# Hovering survey vehicle for underwater archaeology

**Who needs it**
- University teams and heritage offices record wrecks where diving is slow or too deep.
- They need a small self-driving underwater vehicle that can stop over a find and look at it, free or on a tether.
- Each one is ordered with the customer's choice of instruments. Any instrument must be exchangeable without opening the dry electronics.

**What it must do**
- Work at 100 m, in sea and fresh water.
- Survey for 4 h at 1 knot, at 200 W mean; reach 2 knots.
- Run at 14.8 V, to suit the chargers in stock.
- Move in any direction, and control heading, pitch and roll.
- Rise by itself if power fails; give satellite position and radio contact at the surface.
- Lose all thrust at one pull from outside, even if the software hangs.
- Let gloved hands change the battery on deck in 2 minutes, without tools. Its connection may need 200 N; a hand gives 50 N.

**Handling**
- At most 50 kg, carried by two people.
- At most 1,300 x 950 x 550 mm.
- May be hauled out by one line at the bow: 900 N, 70 degrees off vertical.
- Someone may lean 200 N on the battery's catch. The tether may pull 200 N.

**Must fit**
- Doppler log: 125 mm across, 133 high, four M5 on a 96 mm circle.
- Imaging sonar: 115 mm wide, four M4 at 20 x 30 mm.
- Altimeter: 48 mm across, 130 long, three M4 on a 34 mm circle.
- Acoustic modem: 56 mm across, M16 stud.
- A forward camera and two lamps.

**Making it**
- 10 a year, at a build cost under €25,000 without the customer's instruments.
- The maker is a small marine machine shop. Its lathe swings 300 mm, and two fitters do all assembly.

---

## What the sea and the crew ask

- 100 m of water is 10 bar, or 1 MPa, on every dry space.
- 4 h at 200 W is 800 Wh.
- At 44 kg, two carriers lift 44 x 9.81 / 2 = 216 N each. The bow pull of 900 N splits into 846 N forward and 308 N up.
- For drag I take the body's 0.83 x 0.27 m box and a coefficient of 0.8. At 2 knots (1.03 m/s) that gives 0.5 x 1025 x 0.8 x 0.224 x 1.06 = 97 N.

## Choosing the layout

| Question | Chosen | Rejected, and why |
|---|---|---|
| Attitude | Four vertical and four horizontal thrusters | Four horizontal and two vertical, side by side: no control of pitch |
| Electronics | One flat drum, 296 mm across | A 160 mm tube: 17 fittings on a 55 mm radius sit 20 mm apart, too close for 17 mm plug sleeves and fingers |
| Battery | Its own sealed pod in the tail | Cells in the drum: every change opens the electronics on a wet deck |
| Skin | Formed plastic sheet over a frame | Hand-laid glass fibre: hours of lay-up on every hull, against the cost target |

The drum uses nearly all of the lathe's 300 mm swing. It stands on the lower of two 4 mm aluminium plates, 56 mm apart, and passes through the upper one. The plates carry the thrusters, the battery and most instruments. The skins clothe them, and the upper skin also holds the tether's socket.

## Holding still over a find

The vertical thrusters stand at x ±206, y ±181 mm. The horizontal ones lie at 30 degrees to the long axis, in a diamond, so they give surge, sway and yaw together. I buy all eight as flooded units, with no shaft seal or gearing.

I count on 35 N from each, averaged over its two directions, still to be tested. Surge is then 4 x 35 x cos 30° = 121 N against 97 N of drag. Through a 76 mm propeller with a 40 mm hub, 35 N takes about 80 W ideally at standstill, and 100 W at 2 knots. The motor gives 0.4 N m x 346 rad/s = 138 W, which leaves room for losses. Plain sleeves and a collar in each unit carry the thrust.

## Keeping 10 bar out

The drum's wall is 3.5 mm at its thinnest: 1 x 148 / 3.5 = 42 MPa, against a yield of 240. The flat ends matter more. A plain 14 mm end on a 140.5 mm seat radius would see 1.24 x (140.5 / 14)² = 125 MPa at its centre. So the base grows to 20 mm there and the lid to 21 mm. The lid's central hole doubles its 55 MPa to about 111. Each end has two O-rings.

Fifteen small wet-mate sockets, a large one for the battery's lead and a depth gauge sit in the base on one circle. The closest are 27 mm apart.

## Changing the battery with gloves on

Four blocks of 3.7 V and 63 Ah in series give 14.8 V and 932 Wh. The pod slides on acetal rails. A hand lever with two forked cams draws it home and pushes it out by about 55 mm.

The crossbar is 383 mm from the pivot. Near home, a degree of lever moves the pod as a 54.5 mm arm would, so 200 N at the connector takes 200 x 54.5 / 383 = 28 N by hand, before friction. The plug floats 2 mm each way, and its guide pins align it before the contacts enter. The contacts stay dead until a loop through the mated plug is closed.

If someone leans 200 N on the bar, each 3 mm stainless arm sees 100 x 342 = 34 N m at its first bolt. The bolt's hole leaves about 340 mm³ there, so that is 100 MPa.

## More thrust than the battery can feed

Eight thrusters at 24 A would ask for 192 A; the pack is good for 100. Firmware holds the total to 75 A, and a comparator opens the thruster contactor at 85 A. Four thrusters at 16 A take only 64 A.

A magnetic key on top holds a reed switch in the contactor's coil circuit. Pulling it cuts thrust without software.

## Hauling, carrying, floating

The bow eye stands on a 24 mm post. At its foot the pull gives 846 x 94 = 80 N m on 1,316 mm³, or 60 MPa. The cross hole for the tightening bar, 33 mm higher, leaves 780 mm³ for 52 N m if it is turned the worst way, or 66 MPa. A pillar of the same diameter below hands the bending to both plates. At each side a printed grip core is held between the plates round two pillars, so the hand presses the skin onto a core that the frame carries.

Most of the foam lies high, and the lead low. I estimate 0.6 kg of lift in sea water. Mast and modem displace about 0.5 L above the crown, so the crown lies near the surface with the antennas out. Fresh water costs about 1.1 kg of lift; taking off four lead plates wins back 0.7 kg. The 0.2 kg that remains can't lift the rod antennas clear. Two more removable plates, with about 0.4 L more foam to carry them in the sea, must raise it to 0.2 + 2 x 0.7 / 4 = 0.55 kg; they make the vehicle about 0.4 kg heavier.

## Ten sets a year

| Pieces | Material | Process | What it asks of the shape |
|---|---|---|---|
| Skins | ASA, 2.8 mm | Formed, routed | Drafted sides, rounded edges |
| Tunnels, grip cores, mast | PA12 | Powder printed | Tunnels split at the seam |
| Frame plates | 6061-T6, 4 mm | Laser cut | Flat, with brackets and pillars screwed on |
| Drum, ends, pod | 6061-T6 | Turned, drilled, hard anodised (drum and ends are still bare in the model) | Under 300 mm across |
| Thruster and lever brackets | 6061-T6 | Milled | Plain blocks |
| Bow eye, pivot pins, key | 316 stainless | Turned; eye also milled | Made from bar |
| Electronics decks | 5052-H32, 2 mm | Laser cut | Flat discs |
| Rails | Acetal | Sawn, drilled | One constant section |
| Buoyancy | Rigid PVC foam | Milled | Blocks between the pieces |

Formed skins, laser-cut plates and bought thrusters serve the cost target: none needs an expensive mould.

## Cables, assembly and service

Each thruster's lead loops inward to its own keyed socket under the drum. The lid's leads meet in one plug, on a loop long enough to lift the lid and reach it.

The housing is built up from its base and closed, then bolted to the lower plate. Pillars, thrusters, most instruments and the inner foam follow, then the upper plate, the foam rings, the pod and the skins. The lever's arms and bar come after them; from then on the pod slides in from behind, under the open lever. For service, six screws below and four along the tail free the lower skin and give access to the sockets.

## Check against the brief

| Target | Verdict |
|---|---|
| 50 kg | Met: 44 kg |
| 1,300 x 950 x 550 mm | Met: 1,140 x 830 x 490 mm |
| 100 m | To be tested; holes in the ends raise the stress locally |
| 4 h at 1 knot, 200 W | To be tested: new cells give 932 / 200 = 4.7 h, but 4 h takes 86% of that, so what cold and ageing leave must be measured, as must the 200 W |
| 14.8 V | Met |
| 2 knots; all motions | To be tested; 121 N against an estimated 97 N |
| Rise after a failure | To be tested; there is no drop weight, and only 0.2 kg of lift in fresh water |
| Position and radio at the surface | To be tested in the sea; missed for radio in fresh water, where the rod antennas stay partly under until the lift is raised; then to be tested afloat there too, as 0.55 kg barely exceeds the 0.5 kg that mast and modem displace |
| One-pull stop | Met: the key breaks the coil circuit |
| Battery in 2 minutes, under 50 N | To be tested; the connector alone takes 28 N at the bar, and friction adds to it |
| Two carriers | To be tested with gloves; 216 N each |
| 900 N at the bow | To be tested; the eye's ring needs a proof load |
| 200 N on the catch | To be tested; the arms see 100 MPa |
| 200 N on the tether | To be tested; four M5 screws hand it to the thin upper skin, 50 N each |
| Instruments fit | Met: log 125 x 133 mm, four M5 on 96 mm; sonar 115 mm wide, four M4 at 20 x 30 mm; altimeter 48 x 130 mm, three M4 on 34 mm; modem 56 mm, M16; a camera and two lamps. The log hangs 30 mm below the belly, so the vehicle needs a cradle ashore, which has yet to be drawn |
| Exchange without opening the electronics | Missed for the modem, which screws into the lid: it must move to a mount outside the drum, with its stud's wires sealed into a lead that plugs into a wet-mate socket of its own; met for sonar, log, altimeter, camera and lamps |
| 300 mm lathe | Met: 296 mm |
| €25,000 | Not costed; the parts and the two fitters' hours must be added up before release |

The model below still has its modem in the lid, only four plates to take off for fresh water, and a drum with bare ends and wall. I won't release it until all three are changed.

design.py (build123d, millimetres) builds the pieces and their assembly, and ends with product, the parts list, where each made piece names the folder of its shop programs. Part 1 of 5:

FILE: design.py
import functools
import math
from bisect import bisect
from collections import namedtuple
from itertools import accumulate

from build123d import *


# Zeno, a hovering survey vehicle. x forward, y to port, z up; heights count from the seam of the shells, on the mast's axis.
SEAM = 165  # the seam above the floor, which the log's face touches

# Shells
WALL = 2.8
DRAFT, WELL_DRAFT, SKIRT, SEAM_GAP = 0.055, 2, 12, 0.2
CROWN, CROWN_FLAT, CROWN_BEND, CROWN_SLOPE = 132 + WALL, 141, 150, 0.38
RIM = [  # the saucer's port outline at the seam, bow to stern: x, y, width of the rounded shoulder
    (438, 0, 30), (434, 62, 28), (424, 118, 26), (409, 163, 24), (388, 207, 26), (350, 267, 34), (300, 323, 40), (262, 355, 42), (219, 384, 42), (178, 407, 38), (148, 415, 34), (122, 406, 31),
    (104, 380, 28), (82, 351, 24), (56, 330, 17), (28, 319, 12), (0, 315, 11), (-28, 319, 12), (-58, 329, 17), (-84, 349, 24), (-101, 373, 28), (-117, 397, 30), (-141, 406, 34), (-172, 397, 38),
    (-224, 370, 42), (-267, 344, 38), (-286, 318, 34), (-284, 285, 34), (-267, 244, 36), (-248, 208, 42), (-229, 172, 48), (-219, 134, 54), (-220, 90, 58), (-224, 45, 60), (-226, 0, 60)]
SHOULDER_POWER = 2.4
SCOOP_Y, SCOOP_Z, SCOOP_FLOOR, SCOOP_RISE, SCOOP_NARROW = 410, 22, 125, 1.05, 1.8  # the hollow above each handle
HOOD_X, HOOD_Z, HOOD_R = 404, 100, 52  # the bulge over the camera
SLOT_Y, SLOT_R, SLOT_W, SLOT_ARC, SLOT_EDGE = 281, 150, 21, 21, 8  # hand slots
WELL_X, WELL_Y, WELL_R, WELL_FOOT, WELL_EDGE, WELL_LIP = 206, 181, 49, 33, 14, 9
TAIL_X, TAIL_HALF, TAIL_ANGLE, TAIL_SIDE, DECK_Z, DECK_BREAK = -577, 105, 30, 340, 80, 210
TUBE_R, RIDGE_TOP, RIDGE_LEAN = 85.5, 28, 20
Half = namedtuple("Half", "upper edge shelf ridge round")
UPPER, LOWER = Half(True, 29, 24, 120, 8), Half(False, 34, 30, 122, 14)  # heights of the tail's side, its shelf, and the ridge or keel; the radius of its top
TAIL_EDGE, DECK_BLEND, TUBE_BLEND, SMALL_BLEND, POCKET_EDGE, POCKET_LEAN = 10, 10, 5, 4, 7, 26
EYE_X, EYE_Y, BOW_EYE_X, BOW_EYE_Z, POCKET_Z, POCKET_CORNER, POCKET_TURN = -338, 162, 246, 110, 27, (-329, 148), 74
SHELL_SCREW_R, MAST_D, MODEM_X, MODEM_D, KEY_X, KEY_D, VENT_X, VENT_D = 135, 76, 120, 56, -82, 26, -129, 21
SONAR_RECESS, RECESS_RADII = [(445, 40), (306, 40), (306, 141), (372, 158), (445, 143)], [0, 60, 14, 30, 0]
LEVER_SLOT, LEVER_SLIT = (-318, -186, 84, 106), (-425, 88, 95)  # from x, to x, from y, to y; the slit's end and sides
DRAIN_R, DRAIN_D, LOG_HOLE_D = 80, 14, 129
CLEAT_X, CLEAT_Z, CLEAT_T = (-290, -476), 9, 9  # screws along the tail
RIDGE_SCREW_X, TETHER_X, TETHER_Z, TETHER_WALL, TETHER_STUD = (-540, -521), -556, 98, 5, 12
TETHER_SLOT, TETHER_CAP_L, LANYARD_AT = 5.5, 20, (-10, 10)  # the slot lets the socket's moulded lead in from below
GRIP_FOOT, GRIP_LEG = 24, [(90, 274), (90, 322), (62, 345)]  # a grip's core: the width of its feet, and its outline beside the hand slot
TONGUE_Y, TONGUE_R, TONGUE_LAP, TONGUE_PLAY = (-150, 30), 431, 9, 0.4

# Thrusters and their tunnels
TUNNEL_X, TUNNEL_Y, TUNNEL_ANGLE, TUNNEL_R, LINER, BOND = 192, 322, 30, 50, 2, 0.1
MOUTH_R, MOUTH_OUT, TAPER = 42.5, 8, (-62, -32, 40, 66)  # the mouths are narrower than the middle, and lie further out
BOW_KNEE, BOW_BEND, BOW_MOUTH_ANGLE = 92, 120, 8
FEATHERS, LINER_EDGE = [(-50, -74), (56, 68)], 0.5  # the walls' ends are cut back and rounded where they meet the shell aslant
PAD, PAD_TURN, PAD_PITCH = 51, 15, 19  # T200 mounting pad: four M3 on a 19 mm square
HUB_R, PROPELLER_R, CABLE_Z, CABLE_TURN, CABLE_DROP = 20, 38, 28, 150, 68

# Frame
GAP, PLATE = 28, 4  # the plates' inner faces lie at +-GAP
TOP = GAP + PLATE
BRACKET_W, BRACKET_T, BRACKET_SCREW = 42, 10, 14.5
PILLAR_D, PILLARS = 12, [(x, s * y) for x, y in ((62, 214), (-62, 214), (212, 92), (-268, 126)) for s in (1, -1)]
TAIL_PILLARS = [(-405, s * 112) for s in (1, -1)]  # thick ones, which take the bending when a hand leans on the lever
BOW_POST_D, BOW_THREAD = 24, 10
EYE_D, EYE_BASE, BOW_RING_T, BOW_RING_EDGE = 26, 15, 6, 2.5  # the eyes' rings and feet; the bow ring's thickness, and the radius of its edges
BOW_RING_BORE, BOW_RING_Z, BOW_FOOT_H, BOW_BLEND = 12, 16, 9, 2  # heights over the post
BOW_SPIGOT_L, BOW_SPIGOT_PLAY, BOW_SHANK, BOW_RELIEF, BOW_SHIM = 12, 0.04, 18, (7.7, 3), (14, 10.2, 0.5)  # relief: diameter, width; shim: diameter, bore, thickness
POD_SLOT_X, POD_SLOT_Y, POD_SLOT_R = -200, 77, 18
ARM_EDGE, ARM_TIP = [(56, 54), (27, 54), (20, 49), (-22, 49)], [(106, 280), (88, 236)]  # the arm that carries two thrusters: along and beside the tunnel, then in plan
RAIL_X, RAIL_L, RAIL_Y, RAIL_Z, RAIL_BEVEL, RAIL_LEAD, RAIL_SCREW_Y, RAIL_SCREWS = -318, 320, 91, 5.2, 16, 25, 85, (-136, 0, 136)
RAIL_PLAY = 0.5  # the pod lies on the lower rails; the upper ones stand so much further out
PLUG_X, PLUG_PLATE_W, PLUG_PLATE_SCREW, PLUG_D, PLUG_FLANGE = -196, 84, 34, 30, 4
PLUG_FLOAT, PLUG_END_PLAY, PLUG_GAP = 2, 0.4, 1  # the plug floats further than the rails let a pod stray, and stops short of the socket's face
GUIDE_Y, GUIDE_D, GUIDE_L, GUIDE_TIP, GUIDE_PLAY, GUIDE_LUG = 28, 8, 25, (2, 6), 0.06, (13, 8)  # the plug's guide pins; tip: diameter, length; the socket's lugs: width, thickness
FLOAT_RING, FLOAT_FLANGE = (15, 7, 4), (22, 2)  # a soft ring round each of the plug's two sleeves centres it

# Buoyancy and trim: foam high and lead low, so that it floats level and rights itself; it is 0.6 kg light in sea water.
# The lead is in plates. Those at the bow set the pitch; the four under the centre of buoyancy come off for fresh water, and some of them for brackish.
FOAM_D, FOAM_T, FOAM_EDGE, STRAP_Y, STRAP_W, STRAP_T = 420, 45, 12, 162, 5, 1.4
FOAM_FLAT, FOAM_BEVEL = -178, (168, 36)  # a flat for the lever; bevels under the handles' hollows (from y, angle)
SIDE_FOAM, TAIL_FOAM, TAIL_FOAM_T = (280, 256, 54), [(-282, 106), (-282, 208), (-394, 143), (-394, 106)], 50  # length, outer face, height; corners
WING_FOAM, CROWN_FOAM = (292, STRAP_Y + 6, 254, 38, 102), (256, 11)  # length, inner and outer face, underside, top; diameter, thickness
SIDE_FOAM_HEEL = [(-140, 124), (-155, 124), (-155, 72), (-177, 72), (-177, 20), (-100, 20)]  # between the housing, the rails and the plug
BELLY_FOAM, BELLY_FOAM_T, BELLY_BEVEL = [(-142, 22), (-185, 22), (-185, 76), (-394, 76), (-394, 116), (-275, 185), (-240, 185), (-142, 150)], 43, 20  # corners, thickness, slope of the shell's deck
WING_HOLLOW_R = 110
WING_HOLLOW = Pos(0, WING_FOAM[2], 46) * Rot(45, 0, 0) * Pos(0, WING_HOLLOW_R)
WEIGHT, WEIGHT_PITCH, WEIGHT_STUD, ANODE = (40, 88, 5), 56, 35, (30, 12, 6)
Stack = namedtuple("Stack", "x y turn plates")
STACKS = [Stack(287, -90, 0, 3), Stack(356, 0, 0, 3), Stack(-62, 172, 90, 2), Stack(-62, -172, 90, 2)]

# Main housing
DRUM_D, DRUM_BORE, DRUM_WALL, DRUM_H, END_T, SPIGOT_H, SPIGOT_BORE = 296, 275, 3.5, 120, 14, 17, 262  # the lathe swings 300
LID_HUB, LID_RIM, BASE_BOSS = (45, 21), (108, 12), (45, 90, 6)  # the ends thicken toward the middle, where the sea bends them most: the lid's radius and thickness; the boss's flat, foot and height
DRUM_SEAT_R, SPIGOT_RELIEF = 140.5, 0.2  # a dished end rocks on an edge close to its screws, so it hardly prises them, and its spigot's tip stays off the seals' land
DRUM_SCREW_R, REED_Y = 143, 12  # the reed switch lies off the key's axis, where the field runs along it
FLOOR = END_T - GAP
LID_Z = FLOOR + DRUM_H + END_T
PLAY, SPIGOT_PLAY, SQUEEZE, GROOVE = 0.1, 0.2, 0.8, 4 / 3  # clearance a side, and across a spigot; depth and width of an O-ring's groove, in cords
PORT_R, THRUSTER_PORTS = 110, (58, 122, 76, 104)
PORTS = dict(sonar=8, log=22, port_lamp=36, starboard_lamp=-36, camera=-8, altimeter=-22, tether=-158)
GAUGE_PORT, POWER_PORT = 150, 180
Connector = namedtuple("Connector", "thread stud across barrel sleeve length")  # a socket's stud, hexagon and threaded barrel; its plug's sleeve, and where that plug ends
SMALL_PORT, LARGE_PORT, PORT_HEXAGON, PORT_BARREL = Connector(10, 16, 16, 14, 17, 36), Connector(20, END_T, 26, 24, 30, 44), 6, 16
DECK_R, DECK_T, DECK_HOLE, DECK_POST, DECK_POST_D, DECK_ROD, LOWER_DECK_Z, UPPER_DECK_Z = 118, 2, 48, 70, 16, 100, 34, 68  # the posts are thick, to lead the decks' heat into the base
ESC_X, ESC_Y, ESC_SIZE = (36, -36, 12, -12), 64, (18, 34, 6)
CONTACTOR_X, CONTACTOR_SCREW = 80, 24
Unit = namedtuple("Unit", "x y length width height")
CONVERTERS = [Unit(-72, y, 50, 26, 13) for y in (-32, 0, 32)]
GYRO, INERTIAL, RADIO = Unit(0, 68, 64, 64, 24), Unit(72, 0, 58, 42, 20), Unit(0, -62, 60, 36, 12)
COMPUTERS, SWITCH = [Unit(0, y, 90, 60, 20) for y in (66, -66)], Unit(72, 0, 46, 46, 13)
LID_SOCKET, DSUB_PITCH, DSUB_SHELL, DSUB_TAIL, DSUB_HOOD = Unit(76, -44, 53, 12.6, 10), 47, (38, 8, 6), (38.4, 10.6, 4), (38, 14, 20)  # D-sub 13W3, shell size 3: all the lid's leads part at it
LOOP_D, LOOP_R, CLIP_ANGLE, CLIP_REACH, CLIP_T, REED = 7, 113, 150, 10, 0.8, (28, 10, 6)  # the sleeve round those leads lies in a loop under the lid's rim, from a clip
BOARD_T, BOARD_EDGE = 1.6, 5
POWER_BOARD, CONTROL_BOARD, LEAK_PROBE = Unit(-17, 0, 146, 76, 10), Unit(-76, 0, 56, 80, 8), Unit(-70, -52, 24, 14, 0)  # height: of their standoffs
POWER_PLUGS = dict(battery=[(-64, 2), (-59.5, -20.1)], contactor=[(-37, 4), (64.5, -3)], hotel=[(-44, -31), (-34, -31), (-34, 31), (-45, 31)], outlet_y=33)
CONTROL_PLUGS = dict(supply=(-22, 22), key=(-22, 11), coil=(-22, 0), leak=(-22, -11), pod=(-22, -22), port_lamp=(-8, 34), gauge=(7, 34), starboard_lamp=(-8, -34), serial=(7, -34), pulses=(22, 0))

# The key that stops the thrusters is pulled out of a holder on the lid: its O-ring sits in a wider seat, under a lip
HOLDER_D, HOLDER_H, HOLDER_FLANGE, HOLDER_SCREW, HOLDER_SEAT, HOLDER_LIP = 31, 11, (50, 6), 20, (26.6, 7.5), (26.2, 8.5)  # flange: diameter, thickness; seat: bore, top; lip: bore, foot
HOLDER_LEAD = (2, 20)  # the O-ring's lead-in, as in ISO 3601-2: length, angle
KEY_RING, KEY_GROOVE, KEY_PULL = (23, 2), (4.4, 7.1), 30

# Mast: sections of height, length, width, corner radius
MAST_FOOT, MAST_CAP, MAST_H = 14, 6, 205
MAST_FLANGE_D, MAST_FLANGE_T, MAST_SCREW_R, ANTENNA_Z = 112, 7, 48, 30  # the flange lies under the shell
STUB_D, STUB_H, STUB_BORE, STUB_CUP, STUB_BOND = 22, 14, 16, 10, 0.2  # the potted feed-through in the mast's foot
MAST_ROOT = [(14, 72, 38, 18), (18, 66, 33, 15.5), (25, 62, 30.5, 14.5), (36, 61, 30, 14)]
MAST_HEAD = [(178, 60, 30, 14), (187, 62, 32, 14.5), (194, 67, 39, 16), (199, 73, 46, 18)]

# Battery pod
POD_D, POD_WALL, POD_BORE, POD_NOSE_X, POD_END_X = 160, 4, 153, -220, -576
NOSE_T, END_CAP_T, POD_SPIGOT, POD_RECESS, POD_SCREW_Z = 20, 10, 33, 118, 8
POD_MOUTH, POD_MOUTH_L, POD_LEAD, POD_GROOVES = 154.6, 14, 3, (19, 25.5)  # the mouth is wider than the O-rings, which so pass the screws' holes untouched
POD_L = POD_NOSE_X - POD_END_X - NOSE_T - END_CAP_T
TRUNNION_X, TRUNNION_D, TRUNNION_L, TRUNNION_Y = -230, 10, 35, 100
POD_KEY_D, POD_KEY_L, POD_KEY_SEAT = 8, 20, 12  # it runs in the keel; on a pod that is offered upside down it meets the tether's bracket
SOCKET_SPIGOT, SOCKET_FLANGE, SOCKET_SCREW, SOCKET_PEG = 20, (40, 4), 15, (16, 3, 4)  # flange: side, thickness; peg: radius, diameter, length
CELL_D, CELL_L, CELL_PITCH, CELL_ROWS, CELL_PLAY, CELL_TAB = 18.4, 66, 18.6, (7, 6, 5), 0.2, 62
CRADLE_D, CRADLE_T, CRADLE_POCKET, CRADLE_RIB, CRADLE_NOTCH, CRADLE_X, ROD_R, ROD_L = 151, 10, 3, 4, (30, 50), -335, 67, 240  # notch: width, and its floor from the axis
CRADLE_PITCH = CELL_L + CRADLE_T - 2 * CRADLE_POCKET
HANDLE_W, HANDLE_HALF, HANDLE_SCREW, HANDLE_SEAT, HANDLE_REACH, HANDLE_ROOM, POD_VENT_Y = 16, 78, 67, 12, 46, 29, 48

# Battery lever; its pieces are drawn about the pivot
PIVOT_X, PIVOT_Z, PIVOT_D, BUSH_D, LEVER_OPEN = -245, 50, 8, 12, 60
ARM_Y, ARM_T, ARM_BREAK, CAM_T, CAM_PLAY = 90, 3, 0.3, 10, 0.5
CAM_Y = ARM_Y + ARM_T + CAM_T / 2
CAM_R, KNEE_R, KNEE_SCREWS = 14, 7, [(-41, 35), (-19, 35), (-5, 35)]
KNEE_FIT, KNEE_SHOULDER, KNEE_THREAD, KNEE_HEAD = 5, 12, 6, (9, 2)  # the outer two are shoulder bolts in reamed holes, which carry the lever's moment in shear
PRONG, FLARE_FROM, FLARE = 65, 53, 6.5
FRICTION_RING, FRICTION_GROOVE = (18, 3), (17, 25, 1.8)  # an O-ring in a groove of each face of a cam rubs on the bracket, so that the lever stays where it is left
LEVER_PAST, SEAT_GAP = 0.5, 0.95  # the bar meets the handle half a degree past where the lock pin goes in
FORK_ANGLE = math.degrees(math.atan2(TRUNNION_X - PIVOT_X, PIVOT_Z))
POD_RANGE = [TRUNNION_X - PIVOT_X + PIVOT_Z * math.tan(math.radians(angle - FORK_ANGLE)) for angle in (-LEVER_PAST, LEVER_OPEN)]
CLEVIS_X, CLEVIS_W, CLEVIS_H, CLEVIS_HUB, CLEVIS_SLOT, CLEVIS_SCREWS = (-67, 59), 30, 26, 32, (-53, 38), (-60, 49)
STOP_D, STOP_REACH = 6, 26
BAR_X, BAR_Z, BAR_D, BAR_SCREW, LOCK_ANGLE, LOCK_D, LOCK_L, LOCK_PULL = -628, 58, 25, 8, 25, 6, 47, 24

# Instruments
CAMERA_X, CAMERA_Z, CAMERA_D, CAMERA_BORE, CAMERA_L, CAMERA_CAP_T, CAMERA_SPIGOT, CAMERA_SCREW_R = 330, 58, 56, 42, 78, 8, 14, 25
GLASS_D, PORT_GLASS_T, APERTURE, BEZEL_T, BEZEL_BORE, CAMERA_FOOT = 44, 5, 32, 3, 40, (-32, 9)
CAMERA_SHEET, SONAR_SHEET, BEND_RATIO = 2.5, 4, 1.2  # a bend's inner radius, in thicknesses
LAMP_X, LAMP_Y, LAMP_D, LAMP_L, LAMP_GLASS, LAMP_SEAT, CLAMP_X, CLAMP_T, CLAMP_SCREW = 411, 178, 30, 60, (25, 4), (16, 8.5), 362, 12, 14
LAMP_RING, LAMP_SEAM, LAMP_LIP = 11, 0.5, (21, 1.5)  # the front ring's length, and the seam that it leaves when it bears on the glass; its lip's bore and thickness
LAMP_THREAD, LAMP_RELIEF, LAMP_SEAL, LAMP_GROOVE = 27, 1.5, (18, 1.5), (18, 22.2, 1.15)  # the ring screws onto the case's nose, and presses the glass onto an O-ring
LAMP_NOSE = LAMP_L - LAMP_LIP[1] - LAMP_GLASS[1]
SONAR_X, SONAR_Y, SONAR_Z, SONAR_TILT, SONAR_BELLY, SONAR_SCREWS = 385, 91, 41, 15, 29, [(u, v) for u in (-38, -58) for v in (-15, 15)]
SONAR_RISER_X, SONAR_FOOT, SONAR_BRACKET_W = 362, 26, 48
LOG_X, LOG_Y, LOG_D, LOG_SCREW_R = 276, 67, 125, 48
ALTIMETER_X, ALTIMETER_Y, ALTIMETER_D, ALTIMETER_L, ALTIMETER_HEAD, ALTIMETER_SCREW_R = 224, -26, 48, 130, 50, 17

PITCH = {2.5: 0.45, 3: 0.5, 4: 0.7, 5: 0.8, 6: 1, 8: 1.25, 10: 1.5, 16: 2, 20: 2.5, LAMP_THREAD: 1}
CLEAR = {2.5: 2.9, 3: 3.4, 4: 4.5, 5: 5.5, 6: 6.6, 8: 9, 10: 11}
INSERT_L, WASHER_T = {4: 8, 5: 7}, 0.8
X, Y, Z = Vector(1, 0, 0), Vector(0, 1, 0), Vector(0, 0, 1)
SIDES, CORNERS = (1, -1), [(1, 1), (-1, 1), (1, -1), (-1, -1)]
ON_FLOOR = (Align.CENTER, Align.CENTER, Align.MIN)


def polar(r, angle, z=0):
    return Vector(r * math.cos(math.radians(angle)), r * math.sin(math.radians(angle)), z)


def ring(r, count, start=0, z=0):
    return [polar(r, start + 360 * k / count, z) for k in range(count)]


def both(shape, about=Plane.XZ):
    return [shape, shape.mirror(about)]


def above(shape, z=0):
    return shape.cut(Solid.make_box(2000, 2000, 200, Plane((-1000, -1000, z - 200)))).solid()


def rounded(points, radii):
    """A polygon with its corners rounded, by one radius or by one each."""
    with BuildSketch(mode=Mode.PRIVATE) as sketch:
        Polygon(*[tuple(p)[:2] for p in points], align=None)
        for point, radius in zip(points, radii if isinstance(radii, list) else [radii] * len(points)):
            if radius:
                fillet(sketch.vertices().sort_by_distance((*tuple(point)[:2], 0))[0], radius)
    face = sketch.face()
    return face if face.normal_at().Z > 0 else -face


def turned(*profile):
    """The solid that an outline of (radius, z) gives about the z axis."""
    return Solid.revolve(Plane.XZ * Face(Wire.make_polygon(profile)), 360, Axis.Z)


# A hole: "drill", "tap" (depth: of the thread, drilled on by 3 pitches), "through tap", "ream", "through ream" or "flat" (flat-bottomed); sink: its countersink
Bore = namedtuple("Bore", "at way d depth kind sink", defaults=("drill", 0))


def drilled_size(bore):
    """Diameter and depth of the drill that starts the hole."""
    if "tap" in bore.kind:
        return round(bore.d - PITCH[bore.d], 2), bore.depth + 3 * PITCH[bore.d]
    return (round(bore.d - 0.2, 1), bore.depth + (0.5 if bore.kind == "ream" else 1)) if "ream" in bore.kind else (bore.d, bore.depth)


def cutters(bores):
    solids = []
    for bore in bores:
        (core, deep), r = drilled_size(bore), bore.d / 2
        mouth = [(bore.sink / 2, -1), (bore.sink / 2, 0), (r, bore.sink / 2 - r)] if bore.sink else [(r, -1)]
        end = [(0, bore.depth)] if bore.kind == "flat" else [(core / 2, bore.depth)] * (core < bore.d) + [(core / 2, deep)] * (deep > bore.depth) + [(0, deep + 0.3 * core)]
        solids.append(Plane(bore.at, z_dir=bore.way) * turned((0, -1), *mouth, (r, bore.depth), *end))
    return solids


def insert_bore(at, way, thread):
    """The hole for a heat-set insert."""
    return Bore(at, way, thread + 1, INSERT_L[thread] + 2, "flat")


def groove_cutter(groove, z, way):
    """An O-ring's groove in a face."""
    inner, outer, depth = groove
    return turned((inner / 2, z), (outer / 2, z), (outer / 2, z + way * depth), (inner / 2, z + way * depth))


def threads(bores):
    return [{"male": False, "d": b.d, "pitch": PITCH[b.d], "from": b.at, "to": b.at + b.way * b.depth} for b in bores if "tap" in b.kind]


# ---------------------------------------------------------------- the hull's shape

def blend(a, b, k):
    """The lesser of two heights, rounded over k."""
    return min(a, b) - max(1 - abs(a - b) / k, 0) ** 3 * k / 6


def crown(x, y, hood):
    """Height of the saucer's top: a flat, a bend and a cone, scooped out at the handles and raised over the camera."""
    t = max(math.hypot(x, y) - CROWN_FLAT, 0) / CROWN_BEND
    z = CROWN - CROWN_SLOPE * CROWN_BEND * (t ** 3 - t ** 4 / 2 if t < 1 else t - 0.5)
    z = blend(z, SCOOP_Z - SCOOP_RISE * blend(0, SCOOP_FLOOR - math.hypot(SCOOP_NARROW * x, SCOOP_Y - abs(y)), 30), 52)
    z = CROWN + (z - CROWN) * (1 - max(1 - 6 * t, 0) ** 2) ** 2
    return -blend(-z, y * y / (2 * HOOD_R) - HOOD_Z - 2 * blend(0, HOOD_X - x, 20), 34) if hood and x > CROWN_FLAT else z


def between(values, run, s):
    k = min(max(bisect(run, s), 1), len(run) - 1)
    return values[k - 1] + (values[k] - values[k - 1]) * ((s - run[k - 1]) / (run[k] - run[k - 1]))


def spaced(line, count, weight):
    """Points along a fine line, closer together where it bends."""
    run = [0, *accumulate((b - a).length for a, b in zip(line, line[1:]))]
    marks = [run[-1] * k / (5 * count) for k in range(5 * count + 1)]
    even = [between(line, run, s) for s in marks]
    ways = [(b - a).normalized() for a, b in zip(even, even[1:])]
    turns = [(ways[min(k + 1, len(ways) - 1)] - ways[max(k - 1, 0)]).length / 2 for k in range(len(ways))]
    eased = [sum(turns[j] * (8 - abs(j - k)) for j in range(max(k - 7, 0), min(k + 8, len(turns)))) / 64 for k in range(len(turns))]
    cost = [0, *accumulate(marks[1] + weight * turn for turn in eased)]
    return [between(line, run, between(marks, cost, cost[-1] * k / (count - 1))) for k in range(count)]


def all_round(half):
    return half + [Vector(p.X, -p.Y, p.Z) for p in half[-2:0:-1]]


@functools.cache
def saucer_ribs(hood):
    """Radial sections of the saucer's starboard half, from the rim over the shoulder to the flat of the crown."""
    outline = Edge.make_spline(all_round([Vector(x, -y, w) for x, y, w in RIM[::-1]]), periodic=True).positions([k / 1000 for k in range(1000)])
    rim = [complex(p.X, p.Y) for p in outline]
    inward = [1j * (chord := sum(rim[i + k] - rim[i - k] for k in range(1, 20))) / abs(chord) for i in range(501)]
    highs = [crown((q := p + way * at.Z).real, q.imag, False) for p, way, at in zip(rim, inward, outline)]
    bearing = lambda p: math.degrees(math.atan2(abs(p.imag), -p.real))
    bearings = [bearing(complex(p.X, p.Y)) for p in spaced([Vector(p.real, p.imag) for p in rim[:501]], 81, 18)]
    ribs = [[] for _ in bearings]
    for rise in [-1] + [math.sin(k * math.pi / 120) for k in range(61)]:
        inset = 1 - math.sqrt(1 - max(rise, 0) ** SHOULDER_POWER)
        contour = [p + way * (at.Z * inset + DRAFT * rise * (high if rise > 0 else SKIRT)) for p, way, at, high in zip(rim, inward, outline, highs)]
        turns, radii = [bearing(p) for p in contour], [abs(p) for p in contour]
        for rib, turn in zip(ribs, bearings):
            p = polar(between(radii, turns, turn), 180 + turn)
            rib.append(Vector(p.X, p.Y, rise * (crown(p.X, p.Y, hood) if rise > 0 else SKIRT)))
    for rib, turn in zip(ribs, bearings):
        edge = math.hypot(rib[-1].X, rib[-1].Y)
        rib += [Vector((p := polar(edge + (CROWN_FLAT - edge) * k / 80, 180 + turn)).X, p.Y, crown(p.X, p.Y, hood)) for k in range(1, 81)]
    return [spaced(rib, 26, 40) for rib in ribs]


def saucer_contours(wall, hood):
    """The contours that join the ribs; with a wall, those of the face that lies so far inside."""
    rings, wires = [all_round(list(points)) for points in zip(*saucer_ribs(hood))], []
    for k, level in enumerate(rings):
        below, above = rings[max(k - 1, 0)], rings[min(k + 1, len(rings) - 1)]
        points = [p - (level[(i + 1) % len(level)] - level[i - 1]).cross(above[i] - below[i]).normalized() * wall for i, p in enumerate(level)]
        if k in (0, len(rings) - 1):
            points = [Vector(p.X, p.Y, CROWN - wall if k else -SKIRT) for p in points]
        wires.append(Wire([Edge.make_spline(points, periodic=True, parameters=list(range(len(points) + 1)))]))
    return wires


def creases(result, body, other):
    """The new edges along which the two solids meet."""
    old, skins = [*body.edges(), *other.edges()], (other.shell(), body.shell())
    return [e for e in result.edges() if e not in old and (p := e @ 0.45).Z > 1 - SKIRT and p.X > TAIL_X - SKIRT and all(skin.distance_to(p) < 0.01 for skin in skins)]


def with_opening(body, tool, radius):
    """The body less a well, slot or pocket, with the edge of the opening rolled over."""
    opened = body.cut(tool).solid()
    return opened.fillet(radius, creases(opened, body, tool))


def blended(body, other, radius):
    joined = body.fuse(other).solid()
    return joined.fillet(radius, creases(joined, body, other))


def well(wall, sx, sy):
    low, high = -2 * SKIRT, CROWN + 10
    radius = lambda z: WELL_R + wall + (z - WELL_FOOT) * math.tan(math.radians(WELL_DRAFT))
    return Solid.make_cone(radius(low), radius(high), high - low, Plane((sx * WELL_X, sy * WELL_Y, low), x_dir=-X))


def hand_slot(wall):
    with BuildPart(mode=Mode.PRIVATE) as slot:
        with BuildSketch(Plane.XY.offset(-2 * SKIRT)):
            SlotArc(Edge.make_circle(SLOT_R, Plane((0, SLOT_Y + SLOT_R, 0)), 270 - SLOT_ARC, 270 + SLOT_ARC), SLOT_W + 2 * wall)
        extrude(amount=CROWN, dir=Z, taper=-WELL_DRAFT)
    return slot.solid()


@functools.cache
def saucer(wall, half):
    body = Solid.make_loft(saucer_contours(wall, half.upper))
    for sy in SIDES:
        body = with_opening(body, well(wall, 1, sy), WELL_EDGE - wall)
    for slot in both(hand_slot(wall)):
        body = with_opening(body, slot, SLOT_EDGE - wall)
    return body


def inset(face, wall):
    return Face(face.outer_wire().offset_2d(-wall)) if wall else face


def along_tail(section, wall):
    return above(Solid.extrude(Plane.YZ.offset(TAIL_X - 20) * inset(section, wall), X * 425), -SKIRT)


def tail_tube(wall, half):
    """The battery's tube, with a shelf at each side."""
    low = -2 * SKIRT
    with BuildSketch(mode=Mode.PRIVATE) as section:
        Circle(TUBE_R)
        Rectangle(2 * TAIL_HALF, 2 * TUBE_R, align=(Align.CENTER, Align.MAX), mode=Mode.SUBTRACT)
        add(rounded([(-TAIL_HALF + DRAFT * low, low), (TAIL_HALF - DRAFT * low, low), (TAIL_HALF - DRAFT * half.shelf, half.shelf), (-TAIL_HALF + DRAFT * half.shelf, half.shelf)], [0, 0, TAIL_EDGE, TAIL_EDGE]))
        fillet([v for v in section.vertices() if abs(math.hypot(v.X, v.Y) - TUBE_R) < 0.01 and v.Y > 1], 8)
    return along_tail(section.face(), wall)


def tail_ridge(wall, half):
    """The ridge on the tube, or the keel under it."""
    foot = 50
    spread = RIDGE_TOP / 2 + (half.ridge - foot) * math.tan(math.radians(RIDGE_LEAN))
    return along_tail(rounded([(-spread, foot), (spread, foot), (RIDGE_TOP / 2, half.ridge), (-RIDGE_TOP / 2, half.ridge)], [0, 0, half.round, half.round]), wall)


def tail_deck(wall, half):
    """The wedge between saucer and battery tube."""
    low, across = -2 * SKIRT, Plane((0, 0, 0), x_dir=polar(1, 90 + TAIL_ANGLE), z_dir=polar(1, TAIL_ANGLE))
    profile = rounded([(-300, low), (TAIL_SIDE - DRAFT * low, low), (TAIL_SIDE - DRAFT * half.edge, half.edge), (DECK_BREAK, DECK_Z), (-300, DECK_Z)], [0, 0, TAIL_EDGE, 20, 0])
    with BuildPart(mode=Mode.PRIVATE) as deck:
        extrude(across * inset(profile, wall), 700, both=True)
        mirror(about=Plane.XZ, mode=Mode.INTERSECT)
        with Locations((-WELL_X + 70, 0, -SKIRT)):
            Box(420, 540, 200, align=(Align.MAX, Align.CENTER, Align.MIN), mode=Mode.INTERSECT)
    return deck.solid()


def eye_pocket(wall):
    side, grown = 90, wall * math.tan(math.radians(45 - POCKET_LEAN / 2))
    with BuildPart(mode=Mode.PRIVATE) as pocket:
        with BuildSketch(Plane((*POCKET_CORNER, POCKET_Z - wall), x_dir=polar(1, POCKET_TURN), z_dir=Z)):
            with Locations((side / 2, side / 2)):
                RectangleRounded(side + 2 * grown, side + 2 * grown, 13 + grown)
        extrude(amount=34, taper=-POCKET_LEAN)
        fillet(pocket.edges().group_by(Axis.Z)[0], SMALL_BLEND + wall)
    return pocket.solid()


@functools.cache
def hull(wall, half):
    """One half of the hull as a solid, from a little under the seam upward: its outside, or with a wall its inside."""
    body = saucer(wall, half)
    for shape, radius in ((tail_deck, DECK_BLEND), (tail_tube, TUBE_BLEND), (tail_ridge, SMALL_BLEND)):
        body = blended(body, shape(wall, half), radius + wall)
    for sy in SIDES:
        body = with_opening(body, well(wall, -1, sy), WELL_LIP - wall)
    for pocket in both(eye_pocket(wall)) * half.upper:
        body = with_opening(body, pocket, POCKET_EDGE - wall)
    return body


def tunnel_plane(t, out=0):
    """Across the port bow tunnel, t along it from its thruster."""
    way = polar(1, -TUNNEL_ANGLE)
    return Plane(Vector(TUNNEL_X, TUNNEL_Y) + way * t + polar(out, 90 - TUNNEL_ANGLE), x_dir=-Z, z_dir=way)


def bow_mouth():
    """The axis of the bow tunnel ahead of its thruster."""
    knee = tunnel_plane(BOW_KNEE).origin
    with BuildLine(mode=Mode.PRIVATE) as axis:
        FilletPolyline(tunnel_plane(TAPER[2]).origin, knee, knee + polar(150, -BOW_MOUTH_ANGLE), radius=BOW_BEND)
    return axis.wire()


def tunnel(wall, bow):
    """The port tunnel through the bow or the stern lobe."""
    rows = [(-150, MOUTH_OUT, MOUTH_R), (TAPER[0], MOUTH_OUT, MOUTH_R), (TAPER[1], 0, TUNNEL_R), (TAPER[2], 0, TUNNEL_R)] + [(TAPER[3], MOUTH_OUT, MOUTH_R), (130, MOUTH_OUT, MOUTH_R)] * (not bow)
    circles = [Wire.make_circle(r + wall, tunnel_plane(t, out)) for t, out, r in rows]
    body = Solid.make_loft(circles, ruled=True)
    return body.fuse(Solid.sweep(Face(circles[-1]), bow_mouth())).solid() if bow else body.mirror(Plane.YZ)


def tail_wall(x, side):
    """The place and outward direction of a screw in the tail's side."""
    out = Vector(-math.sin(math.radians(TAIL_ANGLE)), side * math.cos(math.radians(TAIL_ANGLE)))
    return Vector(x, (TAIL_SIDE - DRAFT * CLEAT_Z - x * out.X) / out.Y, CLEAT_Z), (out + Z * DRAFT).normalized()


def ridge_wall(x, side):
    y = RIDGE_TOP / 2 + (UPPER.ridge - TETHER_Z) * math.tan(math.radians(RIDGE_LEAN))
    return Vector(x, side * y, TETHER_Z), Vector(0, side * math.cos(math.radians(RIDGE_LEAN)), math.sin(math.radians(RIDGE_LEAN)))


TAIL_SCREWS = [tail_wall(x, side) for x in CLEAT_X for side in SIDES]
RIDGE_SCREWS = [ridge_wall(x, side) for x in RIDGE_SCREW_X for side in SIDES]
SIDE_BORES = [Bore(at, -out, CLEAR[5], 2 * WALL) for at, out in TAIL_SCREWS + RIDGE_SCREWS]
CROWN_BORES = [Bore(p, -Z, CLEAR[4], 2 * WALL) for p in ring(SHELL_SCREW_R, 6, 30, CROWN)]
EYE_BORES = [Bore(Vector(EYE_X, side * EYE_Y, POCKET_Z), -Z, CLEAR[6], 2 * WALL) for side in SIDES]
UPPER_OPENINGS = [(0, 0, MAST_D + 2), (MODEM_X, 0, MODEM_D + 3), (KEY_X, 0, KEY_D + 2), (VENT_X, 0, VENT_D + 2), (BOW_EYE_X, 0, 31)]
LOWER_OPENINGS = [(LOG_X, -LOG_Y, LOG_HOLE_D), (ALTIMETER_X, -ALTIMETER_Y, ALTIMETER_D + 4)] + [(p.X, p.Y, DRAIN_D) for p in ring(DRAIN_R, 6)]  # the lower shell is drawn upside down
CAMERA_HOLE_D, LAMP_HOLE_D, WELL_HOLE_D = CAMERA_D + 2, LAMP_D + 2, 2 * WELL_R + 1


def lever_slot(side):
    (x0, x1, y0, y1), (end, s0, s1) = LEVER_SLOT, LEVER_SLIT
    points = [(x1, y0), (x1, y1), (x0, y1), (x0, s1), (end, s1), (end, s0), (x0, s0), (x0, y0)]
    return rounded([(x, side * y) for x, y in points], [3.2, 3.2, 3.2, 0, 3.2, 3.2, 0, 3.2])


def shell(half):
    with BuildPart() as part:
        add(hull(0, half) & Solid.make_box(1100, 900, 200, Plane((TAIL_X, -450, SEAM_GAP / 2))))
        with Locations((-WELL_X, 0, WELL_FOOT - 1)), GridLocations(0, 2 * WELL_Y, 1, 2):
            Cylinder(WELL_R + 2 * WALL - 1, WALL + 1, align=ON_FLOOR)
        add(hull(WALL, half), mode=Mode.SUBTRACT)
        add(both(tunnel(0, True)) + both(tunnel(0, False)), mode=Mode.SUBTRACT)
        with Locations((0, 0, -1)), GridLocations(2 * WELL_X, 2 * WELL_Y, 2, 2):
            Cylinder(WELL_R + 2 * WALL, WELL_FOOT + 1, align=ON_FLOOR, mode=Mode.SUBTRACT)
            Cylinder(WELL_HOLE_D / 2, 2 * WELL_FOOT, align=ON_FLOOR, mode=Mode.SUBTRACT)
        with BuildSketch(Plane.YZ.offset(LAMP_X - 30)):
            with GridLocations(2 * LAMP_Y, 0, 2, 1):
                Circle(LAMP_HOLE_D / 2)
        extrude(amount=50, mode=Mode.SUBTRACT)
        with BuildSketch(Plane.XY.offset(-1)):
            for x, y, d in UPPER_OPENINGS if half.upper else LOWER_OPENINGS:
                with Locations((x, y)):
                    Circle(d / 2)
            if half.upper:
                add([rounded(SONAR_RECESS, RECESS_RADII), *map(lever_slot, SIDES)])
        extrude(amount=CROWN + 5, dir=Z, mode=Mode.SUBTRACT)
        if half.upper:
            with BuildSketch(Plane.YZ.offset(HOOD_X - 20)):
                with Locations((0, CAMERA_Z)):
                    Circle(CAMERA_HOLE_D / 2)
            extrude(amount=60, mode=Mode.SUBTRACT)
        add(cutters(CROWN_BORES + (SIDE_BORES + EYE_BORES) * half.upper), mode=Mode.SUBTRACT)
    return part.part


def make_upper_shell():
    return shell(UPPER)


def make_lower_shell():
    return shell(LOWER)


@functools.cache
def tunnel_half(bow):
    """Half of a port tunnel's wall, trimmed to the inside of the shell, with a window for the thruster's bracket and cable."""
    window = Location(Plane(tunnel_plane(0).origin, x_dir=polar(1, -TUNNEL_ANGLE), z_dir=Z))
    with BuildPart(mode=Mode.PRIVATE) as windows:
        with Locations(window * Pos(0, -TUNNEL_R)):
            Box(BRACKET_W + 10, 30, 52)
        with Locations(window * Pos(CABLE_Z, -TUNNEL_R + 8)):
            Box(16, 30, 2 * TUNNEL_R)
        if not bow:
            with BuildSketch(Plane(window * Pos(0, TUNNEL_R) * Rot(90, 0, 0))):  # where the wall would run out thin against the shell
                for start, end in FEATHERS:
                    Polygon((start, -1), (end, 27), (2 * end, 27), (2 * end, -1), align=None)
            extrude(amount=20, both=True)
    bore, inside = tunnel(0, bow), saucer(WALL + BOND, LOWER)
    with BuildPart() as part:
        add(above(tunnel(LINER, bow)))
        add(inside, mode=Mode.INTERSECT)
        add([bore, windows.part if bow else windows.part.mirror(Plane.YZ)], mode=Mode.SUBTRACT)
        fillet(creases(part.part, bore, inside), LINER_EDGE)  # no feather edge at the mouths; the bond's bead fills the nick
    return part.part


def make_bow_tunnel_left():
    return tunnel_half(True)


def make_bow_tunnel_right():
    return mirror(tunnel_half(True), Plane.XZ)


def make_stern_tunnel_left():
    return tunnel_half(False)


def make_stern_tunnel_right():
    return mirror(tunnel_half(False), Plane.XZ)


def make_grip_core():
    """Fills a carrying grip and laps its seam. Its feet stand between the plates, round two pillars, so that the frame takes the lift and the shells only clothe it."""
    (x, y), half = PILLARS[0], GRIP_FOOT / 2
    side = [(x - half, SLOT_Y + 3), (x - half, y - half), (x + half, y - half), (x + half, SIDE_FOAM[1] + 1), *GRIP_LEG]
    radii = [0, half - 0.5, half - 0.5, 10, 10, 0, 0]
    with BuildPart() as part:
        with BuildSketch():
            add(rounded(side + [(-a, b) for a, b in side[::-1]], radii + radii[::-1]))
            add(holes([(s * x, y) for s in SIDES], PILLAR_D + 0.4), mode=Mode.SUBTRACT)
        extrude(amount=GAP)
        add(saucer(WALL + BOND, LOWER), mode=Mode.INTERSECT)
        mirror(about=Plane.XY)
    return part.part


def make_seam_tongue():
    """Bonded into the lower shell's bow, it laps the seam as a joggle would."""
    start, end = TONGUE_Y
    with BuildPart() as part:
        with BuildSketch():
            with Locations((TONGUE_R, (start + end) / 2)):
                Rectangle(100, end - start)
            Circle(TONGUE_R, mode=Mode.SUBTRACT)
        extrude(amount=TONGUE_LAP)
        add(saucer(WALL + BOND, LOWER), mode=Mode.INTERSECT)
        lap = Pos(-TONGUE_PLAY, 0) * part.part
        mirror(about=Plane.XY, mode=Mode.REPLACE)
        add(lap)
    return part.part


CLEAT_BORES = [insert_bore(Vector(0, 0, 0), -Z, 5)]


def make_seam_cleat():
    """Bonded into the lower shell, it laps the seam and takes a screw through the upper one."""
    knee = -CLEAT_Z * math.hypot(1, DRAFT)
    with BuildPart() as part:
        with BuildSketch(Plane.YZ):
            Polygon((9, 0), (knee, 0), (knee - 20, -20 * math.tan(2 * math.atan(DRAFT))), (knee - 20, -CLEAT_T), (9, -CLEAT_T), align=None)
        extrude(amount=12, both=True)
        chamfer(part.edges().filter_by(Axis.X).group_by(Axis.Y)[-1], 1)
        add(cutters(CLEAT_BORES), mode=Mode.SUBTRACT)
    return part.part


TETHER_BORES = [insert_bore(at - out * WALL - Vector(TETHER_X, 0, TETHER_Z), -out, 5) for at, out in RIDGE_SCREWS]


def make_tether_bracket():
    """Fills the end of the ridge and carries the tether's socket."""
    lean = math.radians(RIDGE_LEAN)
    width = lambda z, wall: RIDGE_TOP / 2 + (UPPER.ridge - TETHER_Z - z) * math.tan(lean) - wall / math.cos(lean)
    section = lambda wall, low, high, radius: rounded([(-width(low, wall), low), (width(low, wall), low), (width(high, wall), high), (-width(high, wall), high)], [0, 0, radius, radius])
    with BuildPart() as part:
        extrude(Plane.YZ * section(WALL, -14, 18, UPPER.round - WALL), 42, dir=X)
        extrude(Plane.YZ.offset(TETHER_WALL) * section(WALL + 7, -20, 12, 3), 40, dir=X, mode=Mode.SUBTRACT)
        Box(TETHER_WALL, TETHER_SLOT, 20, align=(Align.MIN, Align.CENTER, Align.MAX), mode=Mode.SUBTRACT)
        add(cutters([*TETHER_BORES, Bore(Vector(0, 0, 0), X, 10.4, TETHER_WALL), Bore(Vector(0, *LANYARD_AT), X, 2.3, 11)]), mode=Mode.SUBTRACT)
    return part.part


def make_tether_socket():
    """With its cap on: a flange with two flats, the ribbed cap, and the button that its lanyard is looped round."""
    with BuildPart() as part:
        add(turned((0, -TETHER_STUD), (5, -TETHER_STUD), (5, 0), (11, 0), (11, 4), (7, 4), (7, 7), *[(r, z + step) for z in (7, 9, 11) for r, step in ((8, 0.5), (8, 1.5), (7.5, 2))],
                   (8, 13.5), (8, 16), (7, 17), (2, 17), (2, TETHER_CAP_L - 1.5), (3, TETHER_CAP_L - 1.5), (3, TETHER_CAP_L), (0, TETHER_CAP_L)))
        with Locations((0, 0, 1)), GridLocations(22, 0, 2, 1):
            Box(4, 22, 3, align=ON_FLOOR, mode=Mode.SUBTRACT)
    return part.part


# ---------------------------------------------------------------- thrusters: bought units, drawn with their insides; z points to the nose, x to the pad

PAD_POINTS = [(a * PAD_PITCH / 2, b * PAD_PITCH / 2) for a, b in CORNERS]
PAD_BORES = [Bore(Vector(PAD, y, z), -X, 3, 7, "tap") for y, z in PAD_POINTS]


@functools.cache
def make_duct():
    with BuildPart() as part:
        with BuildSketch(Plane.XZ):
            with BuildLine():
                Polyline((39.5, 17), (39, 6), (39, -4), (41, -23), (43.5, -23), (48, 17))
                ThreePointArc((48, 17), (44, 22.5), (39.5, 17))
            make_face()
            with BuildLine():
                Polyline((0, -48), (0, -14), (15, -14), (17, -8.5), (HUB_R, -8.5), (HUB_R, -13))
                ThreePointArc((HUB_R, -13), (14, -33), (0, -48))
            make_face()
        revolve(axis=Axis.Z)
        with Locations((0, 0, -16)), PolarLocations(30, 4, 45):
            Box(23, 3, 10)
        with BuildSketch(Plane.YZ.offset(PAD)):
            RectangleRounded(29, 29, 5)
        extrude(amount=-9.5)
        add(cutters(PAD_BORES), mode=Mode.SUBTRACT)
    return part.part


def make_motor_base():
    with BuildPart() as part:
        with BuildSketch(Plane.XZ):
            Polygon((19, 37), (19, 25), (41, 13), (43, 20), align=None)
        arm = extrude(amount=2.2, both=True, mode=Mode.PRIVATE)
        with PolarLocations(0, 4):
            add(arm)
        add(turned((3.5, 1.1), (4.5, 1.1), (4.5, 24), (HUB_R, 24), (HUB_R, 38), (7, 38), (7, 30), (3.5, 30)))
        add(make_duct(), mode=Mode.SUBTRACT)
    return part.part


def make_nose_cone():
    with BuildPart() as part:
        with BuildSketch(Plane.XZ):
            with BuildLine():
                Polyline((0, 64), (0, 52), (12, 48), (17, 38), (HUB_R, 38), (HUB_R, 42))
                Spline((HUB_R, 42), (13, 58), (0, 64), tangents=((0, 1), (-1, 0)))
            make_face()
        revolve(axis=Axis.Z)
    return part.part


def make_stator():
    with BuildPart() as part:
        with BuildSketch(Plane.XY.offset(4)):
            Circle(13.6)
            with PolarLocations(13, 9):
                Rectangle(12, 1.2, mode=Mode.SUBTRACT)
            Circle(4.5, mode=Mode.SUBTRACT)
        extrude(amount=15)
        with Locations((0, 0, 11.5)), PolarLocations(9.5, 9, 20):
            Box(4.5, 3.6, 20)
    return part.part

def make_rotor():
    with BuildPart() as part:
        add(turned((0, -4), (18, -4), (18, 22), (16.2, 22), (16.2, 0), (2.5, 0), (2.5, 37.5), (0, 37.5)))
        with Locations((0, 0, 11.5)), PolarLocations(15.3, 12):
            Box(2.4, 6, 16)
    return part.part


def make_sleeve():
    with BuildPart() as part:
        add(turned((2.53, -1), (4.5, -1), (4.5, 0), (3.5, 0), (3.5, 6), (2.53, 6)))
    return part.part


def make_collar():
    with BuildPart() as part:
        Cylinder(5, 6, align=ON_FLOOR)
        Cylinder(2.5, 6, align=ON_FLOOR, mode=Mode.SUBTRACT)
    return part.part


def make_left_propeller():
    with BuildPart() as part:
        for radius, chord, pitch in ((18.5, 26, 42), (28, 23, 30), (PROPELLER_R, 17, 23)):
            with BuildSketch(Plane.YZ.offset(radius)):
                with Locations((0, 2)):
                    Ellipse(chord / 2, 1, rotation=-pitch)
        blade = loft(mode=Mode.PRIVATE)
        with PolarLocations(0, 3):
            add(blade)
        Cylinder(PROPELLER_R, 60, mode=Mode.INTERSECT)
        with Locations((0, 0, -7.5)):
            Cylinder(HUB_R, 30.5, align=ON_FLOOR)
        with Locations((0, 0, -4)):
            Cylinder(18, 30, align=ON_FLOOR, mode=Mode.SUBTRACT)
    return part.part


def make_right_propeller():
    return mirror(make_left_propeller(), Plane.XZ)


def thruster_planes(side):
    """Bow and stern vertical, then bow and stern horizontal."""
    mirrored = lambda v, end: Vector(end * v.X, side * v.Y)
    return ([Plane((end * WELL_X, side * WELL_Y, 0), x_dir=mirrored(polar(1, 90 + PAD_TURN), end), z_dir=Z) for end in SIDES]
            + [Plane((end * TUNNEL_X, side * TUNNEL_Y, 0), x_dir=mirrored(polar(1, 270 - TUNNEL_ANGLE), end), z_dir=mirrored(polar(1, -TUNNEL_ANGLE), end)) for end in SIDES])


THRUSTERS = thruster_planes(1) + thruster_planes(-1)
THRUSTER_NAMES = [f"{side} {end} {kind}" for side in ("port", "starboard") for kind in ("vertical", "horizontal") for end in ("bow", "stern")]
RIGHT_HANDED = [t.origin.X * t.origin.Y > 0 for t in THRUSTERS]

# ---------------------------------------------------------------- frame

BRACKETS = [Plane(t.origin + t.x_dir * (PAD + BRACKET_T / 2), x_dir=t.x_dir.cross(Z), z_dir=Z) for t in THRUSTERS]
end_bores = lambda spread: [Bore(Vector(a * spread, 0, b * GAP), Z * -b, 5, 12, "tap") for a, b in CORNERS]
BRACKET_FACE_BORES = [Bore(Vector(x, BRACKET_T / 2, z), -Y, CLEAR[3], BRACKET_T) for x, z in PAD_POINTS]
BRACKET_END_BORES = end_bores(BRACKET_SCREW)
PLUG_FACE_BORES = [Bore(Vector(s * GUIDE_Y, BRACKET_T / 2, 0), -Y, FLOAT_RING[0], BRACKET_T) for s in SIDES]
PLUG_END_BORES = end_bores(PLUG_PLATE_SCREW)
PLUG_PLATE = Plane((PLUG_X + BRACKET_T / 2, 0, 0), x_dir=Y, z_dir=Z)
FRAME_POINTS = ([b.origin + b.x_dir * (s * BRACKET_SCREW) for b in BRACKETS for s in SIDES] + [Vector(*p) for p in PILLARS] + [PLUG_PLATE.origin + Y * (s * PLUG_PLATE_SCREW) for s in SIDES])
LOWER_RAIL_POINTS, UPPER_RAIL_POINTS = [[Vector(RAIL_X + x, s * (RAIL_SCREW_Y + play)) for s in SIDES for x in RAIL_SCREWS] for play in (0, RAIL_PLAY)]
EYES = [Vector(EYE_X, s * EYE_Y, POCKET_Z) for s in SIDES] + [Vector(BOW_EYE_X, 0, BOW_EYE_Z)]
CLEVIS_POINTS = [Vector(PIVOT_X + x, s * CAM_Y) for s in SIDES for x in CLEVIS_SCREWS]
CLAMP_POINTS = [Vector(CLAMP_X, s * LAMP_Y + t * CLAMP_SCREW) for s in SIDES for t in SIDES]
CAMERA_BACK = CAMERA_X - CAMERA_CAP_T
CAMERA_POINTS = [Vector(CAMERA_BACK + CAMERA_FOOT[0], s * CAMERA_FOOT[1]) for s in SIDES]
SONAR_POINTS = [Vector(SONAR_RISER_X + SONAR_FOOT - 8, SONAR_Y + s * 14) for s in SIDES]
LOG_POINTS = [Vector(LOG_X, LOG_Y) + p for p in ring(LOG_SCREW_R, 4, 45)]
DRUM_POINTS, SHELL_POINTS = ring(DRUM_SCREW_R, 8, 22.5), ring(SHELL_SCREW_R, 6, 30)
MOUNT_POINTS = ring(SHELL_SCREW_R, 2)
ALTIMETER_POINTS = [Vector(ALTIMETER_X, ALTIMETER_Y) + p for p in ring(ALTIMETER_SCREW_R, 3, 90)]
stud_points = lambda stack: [Vector(stack.x, stack.y) + p for p in ring(WEIGHT_PITCH / 2, 2, stack.turn + 90)]
WEIGHT_POINTS = [p for stack in STACKS for p in stud_points(stack)]
STRAP_HALF = math.sqrt((FOAM_D / 2) ** 2 - (STRAP_Y - STRAP_W / 2) ** 2)
UPPER_WINDOW, LOWER_WINDOW, LAMP_WINDOW, POWER_WINDOW = (236, 48), (180, 40), (298, 162), (-170, 0)  # cable ways


def holes(points, d):
    """Round holes for a sketch."""
    return [Pos(*tuple(p)[:2]) * Face(Wire.make_circle(d / 2)) for p in points]


def plate_outline(bow, tail):
    """A frame plate: the given bow (port side first), the four thruster arms, and the tail's two legs beside the pod."""
    arm = [(218, 226), *[tuple(tunnel_plane(t, -beside).origin)[:2] for t, beside in ARM_EDGE], *ARM_TIP]
    port = [(WELL_X, 135), *arm, *[(-x, y) for x, y in arm[::-1]], *tail, (-472, POD_SLOT_Y), (POD_SLOT_X, POD_SLOT_Y)]
    corners = [*bow[::-1], *port, *[(x, -y) for x, y in port[::-1]]]
    with BuildSketch(mode=Mode.PRIVATE) as outline:
        add(rounded(corners, [POD_SLOT_R if x == POD_SLOT_X else 6 for x, _ in corners]))
        add(holes([(a * WELL_X, b * WELL_Y) for a, b in CORNERS], 2 * PAD), mode=Mode.SUBTRACT)
        for a, b in CORNERS:
            way = polar(1, CABLE_TURN)
            with Locations(Location((a * (WELL_X + way.X * (CABLE_DROP - 10)), b * (WELL_Y + way.Y * (CABLE_DROP - 10))), a * b * CABLE_TURN)):
                SlotCenterToCenter(20, 12, mode=Mode.SUBTRACT)
            add(rounded([(a * x, b * y) for x, y in ((112, 240), (146, 238), (160, 250), (128, 270))], 5), mode=Mode.SUBTRACT)
        add(holes(FRAME_POINTS, CLEAR[5]) + holes(TAIL_PILLARS, CLEAR[6]), mode=Mode.SUBTRACT)
        with GridLocations(0, 424, 1, 2):
            SlotOverall(84, 22, mode=Mode.SUBTRACT)
    return outline.face()


def make_upper_plate():
    with BuildPart() as part:
        with BuildSketch():
            add(plate_outline([(262, 128), (290, 112), (296, 42), (316, 30), (316, -70), (262, -128)], [(-WELL_X, 140), (-282, 140), (-316, 126), (-412, 124), (-472, 92)]))
            Circle(DRUM_D / 2 + 1, mode=Mode.SUBTRACT)
            add(holes([(UPPER_WINDOW[0], s * UPPER_WINDOW[1]) for s in SIDES], 40) + holes([(282, -62)], 30), mode=Mode.SUBTRACT)
            add(holes(CLEVIS_POINTS, CLEAR[5]) + holes(CAMERA_POINTS + UPPER_RAIL_POINTS, CLEAR[4]) + holes(EYES[2:], CLEAR[BOW_THREAD]), mode=Mode.SUBTRACT)
            with Locations((PIVOT_X + sum(CLEVIS_SLOT) / 2, 0)), GridLocations(0, 2 * CAM_Y, 1, 2):
                RectangleRounded(CLEVIS_SLOT[1] - CLEVIS_SLOT[0], CAM_T + 2, 3, mode=Mode.SUBTRACT)
            with GridLocations(2 * STRAP_HALF + STRAP_T, 2 * STRAP_Y, 2, 2):
                RectangleRounded(5, STRAP_W + 4, 2, mode=Mode.SUBTRACT)
        extrude(amount=PLATE)
    return part.part


def make_lower_plate():
    bow = [(264, 150), (268, 198), (372, 201), (396, 120)]
    with BuildPart() as part:
        with BuildSketch():
            add(plate_outline(bow + [(x, -y) for x, y in bow[::-1]], [(-WELL_X, 145), (-266, 152), (-300, 197), (-472, 98)]))
            Circle(PORT_R + 16, mode=Mode.SUBTRACT)
            add(holes([(LOWER_WINDOW[0], s * LOWER_WINDOW[1]) for s in SIDES] + [(LAMP_WINDOW[0], s * LAMP_WINDOW[1]) for s in SIDES], 42), mode=Mode.SUBTRACT)
            add(holes([POWER_WINDOW], LARGE_PORT.sleeve + 4) + holes([(LOG_X, LOG_Y)], 56) + holes([(ALTIMETER_X, ALTIMETER_Y)], SMALL_PORT.sleeve + 3), mode=Mode.SUBTRACT)
            add(holes(WEIGHT_POINTS, 5) + holes([(-318, s * 124) for s in SIDES], 36) + holes(DRUM_POINTS, 9), mode=Mode.SUBTRACT)
            add(holes(SHELL_POINTS + CLAMP_POINTS + SONAR_POINTS + ALTIMETER_POINTS + LOWER_RAIL_POINTS, CLEAR[4]) + holes(LOG_POINTS + MOUNT_POINTS, CLEAR[5]) + holes(EYES[:2], CLEAR[6]) + holes(EYES[2:], CLEAR[8]), mode=Mode.SUBTRACT)
        extrude(amount=PLATE)
    return part.part


def make_thruster_bracket():
    with BuildPart() as part:
        Box(BRACKET_W, BRACKET_T, 2 * GAP)
        add(cutters(BRACKET_FACE_BORES + BRACKET_END_BORES), mode=Mode.SUBTRACT)
    return part.part


def make_plug_plate():
    """Its slot is open below, so that the plug goes in with its moulded leads."""
    with BuildPart() as part:
        with BuildSketch(Plane.XZ):
            Rectangle(PLUG_PLATE_W, 2 * GAP)
            with Locations((0, -GAP)):
                SlotCenterToCenter(2 * GAP, PLUG_D + 2 * PLUG_FLOAT, rotation=90, mode=Mode.SUBTRACT)
        extrude(amount=BRACKET_T / 2, both=True)
        add(cutters(PLUG_FACE_BORES + PLUG_END_BORES), mode=Mode.SUBTRACT)
    return part.part


FLOAT_L = BRACKET_T + PLUG_END_PLAY


def make_float_sleeve():
    """Screwed tight to the plug, it is longer than the plate is thick, so the plug stays free to slide on the plate."""
    (d, thick), r, bore = FLOAT_FLANGE, FLOAT_RING[1] / 2, CLEAR[4] / 2
    with BuildPart() as part:
        add(turned((bore, -thick), (d / 2, -thick), (d / 2, 0), (r, 0), (r, FLOAT_L - 0.3), (r - 0.3, FLOAT_L), (bore, FLOAT_L)))
    return part.part


Post = namedtuple("Post", "d length thread depth collar head sunk", defaults=(None, 0))  # head: the upper thread and its depth, if they differ; sunk: how far under the top it starts
PILLAR, EYE_POST, THICK_PILLAR = Post(PILLAR_D, 2 * GAP, 5, 12, 0), Post(14, GAP + POCKET_Z - WALL, 6, 14, 0), Post(14, 2 * GAP, 6, 14, 0)
# The whole vehicle may hang from the bow eye, 70 degrees off its post. Post and pillar are drawn together on the upper plate by a stud, and hand the bending to both plates
BOW_POST, BOW_PILLAR = Post(BOW_POST_D, BOW_EYE_Z - TOP, BOW_THREAD, 20, 29, sunk=BOW_SPIGOT_L + BOW_SHIM[2]), Post(BOW_POST_D, 2 * GAP, 8, 18.5, 0, (BOW_THREAD, 20))
TOMMY_BORE = Bore(Vector(0, BOW_POST_D / 2, 33), -Y, 6, BOW_POST_D)  # for the bar that tightens the post
BREAK, COLLAR_T = 0.5, 4
BOW_SOCKET = Bore(Z * BOW_POST.length, -Z, EYE_BASE, BOW_POST.sunk, "flat", EYE_BASE + 2 * BREAK)  # takes the eye's spigot
post_bores = lambda post: [Bore(Vector(0, 0, 0), Z, post.thread, post.depth, "tap"), Bore(Z * (post.length - post.sunk), -Z, *(post.head or (post.thread, post.depth)), "tap")]


def post_outline(post):
    r, top = post.d / 2, (post.collar or post.d) / 2
    neck = [(r, post.length - COLLAR_T - top + r), (top, post.length - COLLAR_T)] if post.collar else []
    return [(r - BREAK, 0), (r, BREAK), *neck, (top, post.length - BREAK), (top - BREAK, post.length)]


def tapped_post(post, *bores):
    with BuildPart() as part:
        add(turned((0, 0), *post_outline(post), (0, post.length)))
        add(cutters([*post_bores(post), *bores]), mode=Mode.SUBTRACT)
    return part.part


def make_pillar():
    return tapped_post(PILLAR)


def make_eye_post():
    return tapped_post(EYE_POST)


def make_thick_pillar():
    return tapped_post(THICK_PILLAR)


def make_bow_post():
    return tapped_post(BOW_POST, BOW_SOCKET, TOMMY_BORE)


def make_bow_pillar():
    return tapped_post(BOW_PILLAR)


BOW_FOOT_R, BOW_NECK_Z, BOW_TIP_Z, BOW_LEAD = (EYE_BASE - BOW_SPIGOT_PLAY) / 2, -BOW_SPIGOT_L - BOW_RELIEF[1], -BOW_SPIGOT_L - BOW_SHANK, 1
BOW_EYE_OUTLINE = [(BOW_THREAD / 2 - BOW_LEAD, BOW_TIP_Z), (BOW_THREAD / 2, BOW_TIP_Z + BOW_LEAD), (BOW_THREAD / 2, -BOW_SPIGOT_L), (BOW_FOOT_R - BREAK, -BOW_SPIGOT_L), (BOW_FOOT_R, BREAK - BOW_SPIGOT_L)]
